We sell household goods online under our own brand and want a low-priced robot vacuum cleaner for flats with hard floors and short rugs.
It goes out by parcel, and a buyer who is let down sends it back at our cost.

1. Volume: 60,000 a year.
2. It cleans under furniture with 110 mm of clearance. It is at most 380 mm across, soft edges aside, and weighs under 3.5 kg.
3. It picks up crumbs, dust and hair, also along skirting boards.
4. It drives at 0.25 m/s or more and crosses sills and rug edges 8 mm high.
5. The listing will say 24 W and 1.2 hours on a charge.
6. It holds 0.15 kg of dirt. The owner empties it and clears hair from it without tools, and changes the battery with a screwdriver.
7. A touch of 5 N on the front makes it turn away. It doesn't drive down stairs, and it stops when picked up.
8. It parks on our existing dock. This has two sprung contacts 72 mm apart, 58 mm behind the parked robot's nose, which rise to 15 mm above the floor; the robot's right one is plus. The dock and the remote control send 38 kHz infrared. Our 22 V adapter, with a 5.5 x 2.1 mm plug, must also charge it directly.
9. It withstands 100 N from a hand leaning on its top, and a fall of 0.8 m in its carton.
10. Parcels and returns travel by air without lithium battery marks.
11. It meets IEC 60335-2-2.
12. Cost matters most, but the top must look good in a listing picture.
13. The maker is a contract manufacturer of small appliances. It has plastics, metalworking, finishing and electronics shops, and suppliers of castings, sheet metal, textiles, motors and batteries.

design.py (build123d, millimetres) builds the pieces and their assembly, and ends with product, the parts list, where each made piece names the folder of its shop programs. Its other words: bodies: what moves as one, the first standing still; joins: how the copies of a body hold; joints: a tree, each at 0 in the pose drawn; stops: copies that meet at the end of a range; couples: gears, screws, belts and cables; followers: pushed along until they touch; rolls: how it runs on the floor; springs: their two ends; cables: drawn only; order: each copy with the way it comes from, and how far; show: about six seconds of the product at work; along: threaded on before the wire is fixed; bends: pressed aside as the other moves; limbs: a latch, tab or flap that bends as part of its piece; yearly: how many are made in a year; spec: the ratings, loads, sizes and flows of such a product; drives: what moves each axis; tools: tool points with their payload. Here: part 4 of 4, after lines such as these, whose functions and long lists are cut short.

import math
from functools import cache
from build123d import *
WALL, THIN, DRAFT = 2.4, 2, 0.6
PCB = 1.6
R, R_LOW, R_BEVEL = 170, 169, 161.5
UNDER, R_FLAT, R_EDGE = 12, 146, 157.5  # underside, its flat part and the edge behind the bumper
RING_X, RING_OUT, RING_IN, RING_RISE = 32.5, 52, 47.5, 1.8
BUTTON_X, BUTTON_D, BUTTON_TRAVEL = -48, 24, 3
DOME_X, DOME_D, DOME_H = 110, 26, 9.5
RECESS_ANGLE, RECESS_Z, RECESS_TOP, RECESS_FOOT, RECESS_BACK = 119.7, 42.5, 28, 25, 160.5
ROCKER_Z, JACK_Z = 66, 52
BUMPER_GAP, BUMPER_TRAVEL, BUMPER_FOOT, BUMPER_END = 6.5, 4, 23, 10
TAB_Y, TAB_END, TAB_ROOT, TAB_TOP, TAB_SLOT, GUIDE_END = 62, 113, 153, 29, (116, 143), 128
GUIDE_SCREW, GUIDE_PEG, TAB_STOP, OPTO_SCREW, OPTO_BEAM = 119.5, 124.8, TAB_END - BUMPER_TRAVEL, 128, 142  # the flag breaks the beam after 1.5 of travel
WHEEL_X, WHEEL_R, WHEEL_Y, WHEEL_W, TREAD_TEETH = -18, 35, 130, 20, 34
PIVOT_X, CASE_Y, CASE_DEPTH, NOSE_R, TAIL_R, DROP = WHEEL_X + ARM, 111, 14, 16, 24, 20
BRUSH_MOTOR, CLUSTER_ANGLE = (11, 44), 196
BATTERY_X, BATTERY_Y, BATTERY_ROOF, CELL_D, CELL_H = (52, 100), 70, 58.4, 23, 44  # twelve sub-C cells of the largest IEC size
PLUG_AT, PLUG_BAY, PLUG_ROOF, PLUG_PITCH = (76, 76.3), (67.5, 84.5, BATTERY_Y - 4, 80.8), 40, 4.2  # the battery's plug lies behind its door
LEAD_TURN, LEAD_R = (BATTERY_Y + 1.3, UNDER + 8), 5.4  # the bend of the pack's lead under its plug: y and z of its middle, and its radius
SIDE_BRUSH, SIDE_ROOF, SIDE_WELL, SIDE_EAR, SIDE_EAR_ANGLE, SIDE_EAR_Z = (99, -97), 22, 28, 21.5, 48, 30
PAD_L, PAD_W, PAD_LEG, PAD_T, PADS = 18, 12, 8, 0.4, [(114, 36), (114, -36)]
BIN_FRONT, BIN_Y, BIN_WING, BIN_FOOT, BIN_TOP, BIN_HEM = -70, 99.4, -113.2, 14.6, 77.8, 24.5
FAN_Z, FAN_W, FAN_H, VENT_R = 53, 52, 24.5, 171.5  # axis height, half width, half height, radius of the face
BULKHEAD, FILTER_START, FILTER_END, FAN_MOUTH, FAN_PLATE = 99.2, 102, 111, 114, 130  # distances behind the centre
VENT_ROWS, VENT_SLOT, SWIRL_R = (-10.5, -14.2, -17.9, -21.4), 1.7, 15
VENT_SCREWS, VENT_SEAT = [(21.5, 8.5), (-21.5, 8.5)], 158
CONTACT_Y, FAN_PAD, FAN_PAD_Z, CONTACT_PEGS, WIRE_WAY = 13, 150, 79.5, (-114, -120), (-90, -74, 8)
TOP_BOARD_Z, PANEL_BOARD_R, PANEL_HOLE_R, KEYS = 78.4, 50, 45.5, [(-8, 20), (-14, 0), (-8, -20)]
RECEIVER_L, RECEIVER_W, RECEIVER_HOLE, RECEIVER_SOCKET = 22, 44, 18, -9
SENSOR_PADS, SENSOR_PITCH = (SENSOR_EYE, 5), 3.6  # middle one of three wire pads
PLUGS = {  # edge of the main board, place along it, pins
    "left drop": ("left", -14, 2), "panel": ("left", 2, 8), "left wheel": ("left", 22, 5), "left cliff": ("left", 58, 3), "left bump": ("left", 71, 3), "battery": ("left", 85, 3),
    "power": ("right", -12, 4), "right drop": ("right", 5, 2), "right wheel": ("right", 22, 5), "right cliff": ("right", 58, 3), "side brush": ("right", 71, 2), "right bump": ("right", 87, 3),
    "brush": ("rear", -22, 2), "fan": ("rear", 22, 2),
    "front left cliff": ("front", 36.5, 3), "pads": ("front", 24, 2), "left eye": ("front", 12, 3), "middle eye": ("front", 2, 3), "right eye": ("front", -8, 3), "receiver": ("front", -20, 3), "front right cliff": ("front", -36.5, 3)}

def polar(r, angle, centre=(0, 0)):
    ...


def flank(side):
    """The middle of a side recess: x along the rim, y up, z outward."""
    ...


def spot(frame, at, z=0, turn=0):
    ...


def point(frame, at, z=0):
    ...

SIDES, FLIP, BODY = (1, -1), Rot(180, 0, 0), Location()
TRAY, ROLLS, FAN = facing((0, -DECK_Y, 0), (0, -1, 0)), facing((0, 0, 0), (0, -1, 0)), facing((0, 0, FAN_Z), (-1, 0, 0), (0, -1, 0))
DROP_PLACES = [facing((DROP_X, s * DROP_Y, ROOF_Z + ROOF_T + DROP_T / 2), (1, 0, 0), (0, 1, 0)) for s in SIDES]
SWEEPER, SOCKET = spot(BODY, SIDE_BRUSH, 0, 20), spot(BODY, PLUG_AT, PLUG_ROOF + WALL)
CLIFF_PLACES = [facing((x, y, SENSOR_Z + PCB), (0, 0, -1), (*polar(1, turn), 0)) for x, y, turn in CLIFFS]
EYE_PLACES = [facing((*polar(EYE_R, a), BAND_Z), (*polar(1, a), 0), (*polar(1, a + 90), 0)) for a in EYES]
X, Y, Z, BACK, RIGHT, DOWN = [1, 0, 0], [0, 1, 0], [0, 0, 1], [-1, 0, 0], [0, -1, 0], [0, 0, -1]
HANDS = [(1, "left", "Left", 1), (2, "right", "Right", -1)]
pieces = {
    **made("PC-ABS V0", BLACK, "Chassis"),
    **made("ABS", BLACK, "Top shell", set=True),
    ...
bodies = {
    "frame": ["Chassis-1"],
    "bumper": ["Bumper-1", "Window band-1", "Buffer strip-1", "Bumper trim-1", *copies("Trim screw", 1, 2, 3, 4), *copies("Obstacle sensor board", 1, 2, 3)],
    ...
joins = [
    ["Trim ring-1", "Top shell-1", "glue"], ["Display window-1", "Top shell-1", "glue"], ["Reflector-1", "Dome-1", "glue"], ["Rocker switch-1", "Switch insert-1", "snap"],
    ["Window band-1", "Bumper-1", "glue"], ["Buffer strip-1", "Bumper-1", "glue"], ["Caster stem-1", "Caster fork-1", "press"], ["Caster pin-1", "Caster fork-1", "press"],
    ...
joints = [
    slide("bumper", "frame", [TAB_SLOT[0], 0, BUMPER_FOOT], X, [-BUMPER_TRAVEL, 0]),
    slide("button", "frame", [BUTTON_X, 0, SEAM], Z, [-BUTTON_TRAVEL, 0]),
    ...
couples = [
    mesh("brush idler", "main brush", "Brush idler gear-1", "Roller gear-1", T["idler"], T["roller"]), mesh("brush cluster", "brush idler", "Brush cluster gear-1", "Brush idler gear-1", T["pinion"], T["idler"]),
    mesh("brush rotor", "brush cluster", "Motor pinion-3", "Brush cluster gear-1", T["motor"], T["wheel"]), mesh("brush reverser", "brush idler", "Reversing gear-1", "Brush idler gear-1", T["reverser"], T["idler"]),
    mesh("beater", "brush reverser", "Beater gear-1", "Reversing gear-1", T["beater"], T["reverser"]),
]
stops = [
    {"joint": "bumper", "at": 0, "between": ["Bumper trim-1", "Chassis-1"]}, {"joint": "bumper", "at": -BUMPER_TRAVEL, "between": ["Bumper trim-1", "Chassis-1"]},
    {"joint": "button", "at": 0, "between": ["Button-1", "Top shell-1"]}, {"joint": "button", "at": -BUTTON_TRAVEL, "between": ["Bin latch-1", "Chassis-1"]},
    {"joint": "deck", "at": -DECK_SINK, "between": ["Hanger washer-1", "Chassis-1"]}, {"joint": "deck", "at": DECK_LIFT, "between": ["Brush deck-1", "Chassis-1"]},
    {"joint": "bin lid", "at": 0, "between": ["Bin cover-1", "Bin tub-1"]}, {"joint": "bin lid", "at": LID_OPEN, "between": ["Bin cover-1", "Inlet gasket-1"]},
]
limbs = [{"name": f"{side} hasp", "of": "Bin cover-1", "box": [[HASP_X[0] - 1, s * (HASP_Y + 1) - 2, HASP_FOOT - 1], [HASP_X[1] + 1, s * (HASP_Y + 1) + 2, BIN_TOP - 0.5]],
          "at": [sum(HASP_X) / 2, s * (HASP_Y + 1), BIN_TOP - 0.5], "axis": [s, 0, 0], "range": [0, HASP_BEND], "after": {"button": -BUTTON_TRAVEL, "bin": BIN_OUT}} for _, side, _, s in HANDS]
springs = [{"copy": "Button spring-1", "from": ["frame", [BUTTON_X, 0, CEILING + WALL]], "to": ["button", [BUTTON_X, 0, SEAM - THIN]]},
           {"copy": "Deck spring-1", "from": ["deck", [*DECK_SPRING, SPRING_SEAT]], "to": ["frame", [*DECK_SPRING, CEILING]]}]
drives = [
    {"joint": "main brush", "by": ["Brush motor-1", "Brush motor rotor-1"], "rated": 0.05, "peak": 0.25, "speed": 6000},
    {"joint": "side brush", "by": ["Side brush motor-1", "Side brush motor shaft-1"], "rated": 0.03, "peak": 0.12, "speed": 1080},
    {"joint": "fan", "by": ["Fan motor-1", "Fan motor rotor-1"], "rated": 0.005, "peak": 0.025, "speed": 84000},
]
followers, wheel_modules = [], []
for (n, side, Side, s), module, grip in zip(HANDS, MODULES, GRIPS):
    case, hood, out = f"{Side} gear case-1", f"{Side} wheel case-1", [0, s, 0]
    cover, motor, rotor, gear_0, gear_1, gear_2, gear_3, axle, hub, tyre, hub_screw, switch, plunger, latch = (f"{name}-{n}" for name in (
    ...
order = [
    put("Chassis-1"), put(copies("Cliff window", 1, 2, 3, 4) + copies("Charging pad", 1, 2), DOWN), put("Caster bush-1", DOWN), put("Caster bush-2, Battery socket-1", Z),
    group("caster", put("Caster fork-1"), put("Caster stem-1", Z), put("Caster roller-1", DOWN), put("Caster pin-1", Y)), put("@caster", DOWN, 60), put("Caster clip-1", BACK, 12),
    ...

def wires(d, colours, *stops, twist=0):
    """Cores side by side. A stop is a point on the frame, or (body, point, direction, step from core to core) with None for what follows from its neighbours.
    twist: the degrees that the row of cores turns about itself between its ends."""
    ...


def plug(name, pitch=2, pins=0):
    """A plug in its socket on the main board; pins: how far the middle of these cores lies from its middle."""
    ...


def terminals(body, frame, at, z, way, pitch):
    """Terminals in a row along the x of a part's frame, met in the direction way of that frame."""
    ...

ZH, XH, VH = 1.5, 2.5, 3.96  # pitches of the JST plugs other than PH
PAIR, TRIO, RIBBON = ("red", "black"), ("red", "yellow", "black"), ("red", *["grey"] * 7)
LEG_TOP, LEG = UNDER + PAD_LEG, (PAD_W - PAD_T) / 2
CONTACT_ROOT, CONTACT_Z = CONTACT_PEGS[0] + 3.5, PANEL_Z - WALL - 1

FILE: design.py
# Rails. Battery: NiMH 14.4 V, through a 5 A fuse, the weakest link, and the 6 A rocker switch, which cuts all drives, to the motor rail. A hard floor takes 1.7 A. A rug would take 2.2 A at full speed; there the controller slows the fan and brush motors to hold 1.67 A.
#   Logic: 5 V, 0.3 A, from a step-down converter on the motor rail or the charger; it shuts off when the pack is down to 10.9 V. The infrared emitters are pulsed from it.
#   Charge: 22 V, 0.5 A, from the jack ("power" lead) or the dock's pads ("pads" lead), through diodes, a 0.75 A limiter and a switch to the battery; its thermistor is in the "battery" lead.
# Wheel motors, pulsed down to 12 V, 0.12 A on a hard floor, 0.35 A rated and limited to 1.5 A: a DRV8870 bridge each; their Hall encoders go to interrupt inputs; both in the five-core "wheel" leads.
# Brush motor 0.6 A and fan motor 0.65 A, 3 A stalled, each behind a 1.1 A resettable fuse, and side brush motor 0.15 A: a low-side IRF7403 each, with diode and shunt; "brush", "fan" (through the bin's contacts) and "side brush" leads.
# Four cliff sensors and three obstacle sensors: a lead each, and the ADC through a multiplexer. Two bump sensors, two wheel-drop switches and the dome's receiver: a port pin and a lead each. Keys and lamps: the eight-core "panel" lead.
# Every lead ends in a keyed JST plug at the main board: VH (10 A) for the battery and power, XH (3 A) for the brush and fan, ZH (1 A) for the bump sensors, wheel-drop switches and receiver, PH (2 A) for the rest.
#   No lead reaches a socket of its own kind with another pin-out. The pack's own plug goes into a socket behind its door.
#   Its lead leaves the pack at the top and lies in the groove between the end cells, so that the pack can stand beside its pocket while the plug's latch is worked.
# Red is plus: the right dock pad and the left fan contact. Between two boards pin 1 goes to pin 1, for which the "panel" lead and both left "cliff" leads make half a turn.
# The "panel", "receiver" and "fan" leads have service loops, so that the top shell can stand on its edge at the left of the chassis.
# The JST plugs, and the hot-melt that relieves the soldered ends and keeps the fan lead in its channel, aren't drawn
cables = [
    *wires(1.8, TRIO[::-1], plug("battery", VH), (84.5, 66, 73), (81, 75, 69), *(("frame", point(SOCKET, (0, 0), z), DOWN, (PLUG_PITCH, 0, 0)) for z in (12, 0))),
    *wires(1.8, TRIO, ("frame", point(SOCKET, (0, 0), -18.5), DOWN, (PLUG_PITCH, 0, 0)),
           *(("frame", (PLUG_AT[0], *polar(LEAD_R, -45 * k, LEAD_TURN)), (0, *polar(1, -90 - 45 * k)), (4 - k / 2, 0, 0)) for k in range(5)), ("frame", (PLUG_AT[0], BATTERY_Y - 4.5, UNDER + CELL_H), Z, (2, 0, 0))),
    *wires(1.8, ("red", "red"), plug("power", VH, -1), (-20, -69, 72.5), (-40, -85, 71), (-58, -102, 68.5), terminals("frame", flank(-1), (0, ROCKER_Z), RECESS_BACK - 16, Z, 6)),
    *wires(1.3, PAIR, plug("power", VH, 1), (-11, -71, 71.5), (-34, -88, 68), (-52, -105, 67), (-62, -113, 63), (-67.5, -120, 54.5), terminals("frame", flank(-1), (0, JACK_Z), RECESS_BACK - 13, Z, 4)),
    *wires(1.3, PAIR, plug("brush", XH), (-34, -22, 69), (-38.5, -22, 62), (-32, -22, 54), ("deck", (-14, -23, 53), None, None), ("deck", (6, -29, 47), None, (12, 6, 3)),
           terminals("deck", spot(TRAY, BRUSH_MOTOR, 0, CLUSTER_ANGLE), (0, 0), -40.5, Z, 21.7)),
    *wires(1.3, PAIR, plug("fan", XH), (-38, 28, 73), (-41, 60, 73), (-41, 105, 73), (-50, 116, 74), (-59, 105, 75), (-57, 60, 78), (-61, 26, 81), *(("frame", (x, WIRE_WAY[2], CONTACT_Z), BACK, (0, 1.4, 0)) for x in (WIRE_WAY[1] + 2, WIRE_WAY[0] - 1)),
           ("frame", (CONTACT_ROOT, 0, CONTACT_Z), BACK, (0, 2 * CONTACT_Y, 0))),
    *wires(1.3, PAIR[::-1], ("fan unit", (-FAN_PAD - PAD_L / 2, 0, FAN_PAD_Z - PAD_LEG + 1.2), BACK, (0, 2 * (CONTACT_Y - LEG), 0)), ("fan unit", (-166, 0, FAN_Z + 13), DOWN, (0, 18, 0)), ("fan unit", (-166, 0, FAN_Z + 1.2), DOWN, (0, 21.7, 0))),
    *wires(1.3, PAIR, plug("side brush"), (77, -69, 71.5), ("frame", (90, -80, 71), None, (5, -5, 0)), ("frame", (100, -90.5, 66), None, (15, -13, 0)), terminals("frame", spot(BODY, SIDE_BRUSH, 0, SIDE_EAR_ANGLE + 90), (0, 0), SIDE_ROOF + WALL + 34, DOWN, 24)),
    *wires(1.3, ("black",), plug("pads", 2, 0.5), (108, 26, 66), (PADS[0][0] - LEG, 31, 38), ("frame", (PADS[0][0] - LEG, 32, LEG_TOP), DOWN, None)),
    *wires(1.3, ("red",), plug("pads", 2, -0.5), (110, 21, 65), (109, 8, 52), (107, -18, 44), (PADS[1][0] - LEG, -31, 31), ("frame", (PADS[1][0] - LEG, -32, LEG_TOP), DOWN, None)),
    *wires(0.9, TRIO, plug("middle eye"), (118, 1, 69), (136, -1, 57), terminals("bumper", EYE_PLACES[1], SENSOR_PADS, 0, Z, SENSOR_PITCH)),
    *wires(0.9, TRIO, plug("receiver", ZH), (112, -25, 71), (114, -46, 78), (126, -59, 79.5), (141, -45, 79.5), (147, 0, 79), (141, 44, 79), (130, 55, 79), (123, 42, 79.5), (132, 2, 80.5), ("frame", (DOME_X + RECEIVER_L / 2, RECEIVER_SOCKET, TOP_BOARD_Z + PCB + 1.4), BACK, (0, 1, 0))),
    *wires(0.8, RIBBON, plug("panel"), (1, 72, 74.5), (-8, 95, 80), (-13, 120, 80), (6, 140, 78.5), (31, 133, 78.5), (37, 110, 79.5), ("frame", (RING_X, 70, 81), RIGHT, (1, 0, 0)), ("frame", (RING_X, PANEL_BOARD_R, TOP_BOARD_Z + PCB + 1.5), RIGHT, (1, 0, 0)), twist=180),
]
for n, side, _, s in HANDS:
    front, beside = (terminals("frame", CLIFF_PLACES[k], SENSOR_PADS, 0, Z, SENSOR_PITCH) for k in (n - 1, n + 1))
    eye, drop_x, bump_x, sensor_x = EYE_PLACES[1 + s], PLUGS[f"{side} drop"][1], PLUGS[f"{side} bump"][1], OPTO_SCREW + 8
    twist = 180 if side == "left" else 0  # the sensor boards aren't handed
    cables += [
        *wires(1.1, (*TRIO, "blue", "white"), plug(f"{side} wheel"), (26, s * 66, 71), (39, s * 75.5, 67), (f"{side} arm", (PIVOT_X, s * (CASE_Y - 34.2), WHEEL_R + 12.5), DOWN, (2, 0, 0))),
        *wires(0.9, ("blue", "black"), plug(f"{side} drop", ZH), (drop_x, s * 78, 74), (8, s * 104, 77), (17, s * 120, 73), terminals("frame", DROP_PLACES[n - 1], (0, 0), -10, Z, 8)),
        *wires(0.9, TRIO, plug(f"{side} cliff"), (58, s * 76, 71), (62, s * 100, 73), (64, s * 128, 72), (52, s * 142, 60), (beside[1][0], beside[1][1], 42), beside, twist=twist),
        *wires(0.9, TRIO, plug(f"front {side} cliff"), (116, s * 38, 67), (front[1][0] - 1, front[1][1], 46), front, twist=twist),
        *wires(0.9, TRIO, plug(f"{side} bump", ZH), (bump_x + 4, s * 64, 74.5), (bump_x + 17, s * 68, 78.5), (122, s * 70, 62), (sensor_x - 1, s * 63, 48), ("frame", (sensor_x, s * TAB_Y, TAB_TOP + THIN + 6.2), DOWN, (0, 2, 0))),
        *wires(0.9, TRIO, plug(f"{side} eye"), (117, s * 19, 74), (124, s * 50, 74), (106, s * 86, 74), (88, s * 108, 69), ("bumper", point(eye, (SENSOR_PADS[0], 8), -9), None, None), terminals("bumper", eye, SENSOR_PADS, 0, Z, SENSOR_PITCH))]

product = {
    "name": "Robot vacuum cleaner",
    "yearly": 60000,
    "pieces": pieces, "bodies": bodies, "joins": joins, "joints": joints, "limbs": limbs, "stops": stops, "couples": couples, "followers": followers, "springs": springs, "drives": drives, "cables": cables, "order": order,
    "bends": [[f"Fan contact-{n}", f"Fan pad-{n}"] for n in (1, 2)],
    "rolls": {"along": X, "wheels": [["left wheel", "Tyre-1"], ["right wheel", "Tyre-2"], ["caster wheel", "Caster roller-1"]]},
    "tools": [{"on": "Bin tub-1", "at": [BIN_FRONT - 15, 0, BIN_FOOT + THIN], "payload_kg": 0.15}],
    "show": [{"move": {"roll": 300, "main brush": -1800, "side brush": 900, "fan": -3600}, "seconds": 2, "steady": True}, {"move": {"bumper": -BUMPER_TRAVEL}, "seconds": 0.3},
             {"move": {"roll": 120, "bumper": 0, "caster swivel": 180, "main brush": -2880, "side brush": 1440, "fan": -5760}, "seconds": 1.3},
             {"move": {"button": -BUTTON_TRAVEL}, "seconds": 0.4}, {"move": {"bin": 90}, "seconds": 1}, {"move": {"bin": 0}, "seconds": 0.8}, {"move": {"button": 0}, "seconds": 0.3}],
    "spec": {"size": [2 * R, 2 * R, None], "grams": 3100, "volts": 14.4, "watts": 24, "run_hours": 1.2,
             "flows": [{"of": "air", "bar": 0.005, "in": [-FAN_MOUTH, 0, FAN_Z], "out": [-VENT_SEAT - 6, 25, FAN_Z + VENT_ROWS[1]], "bore": 4}]},
}
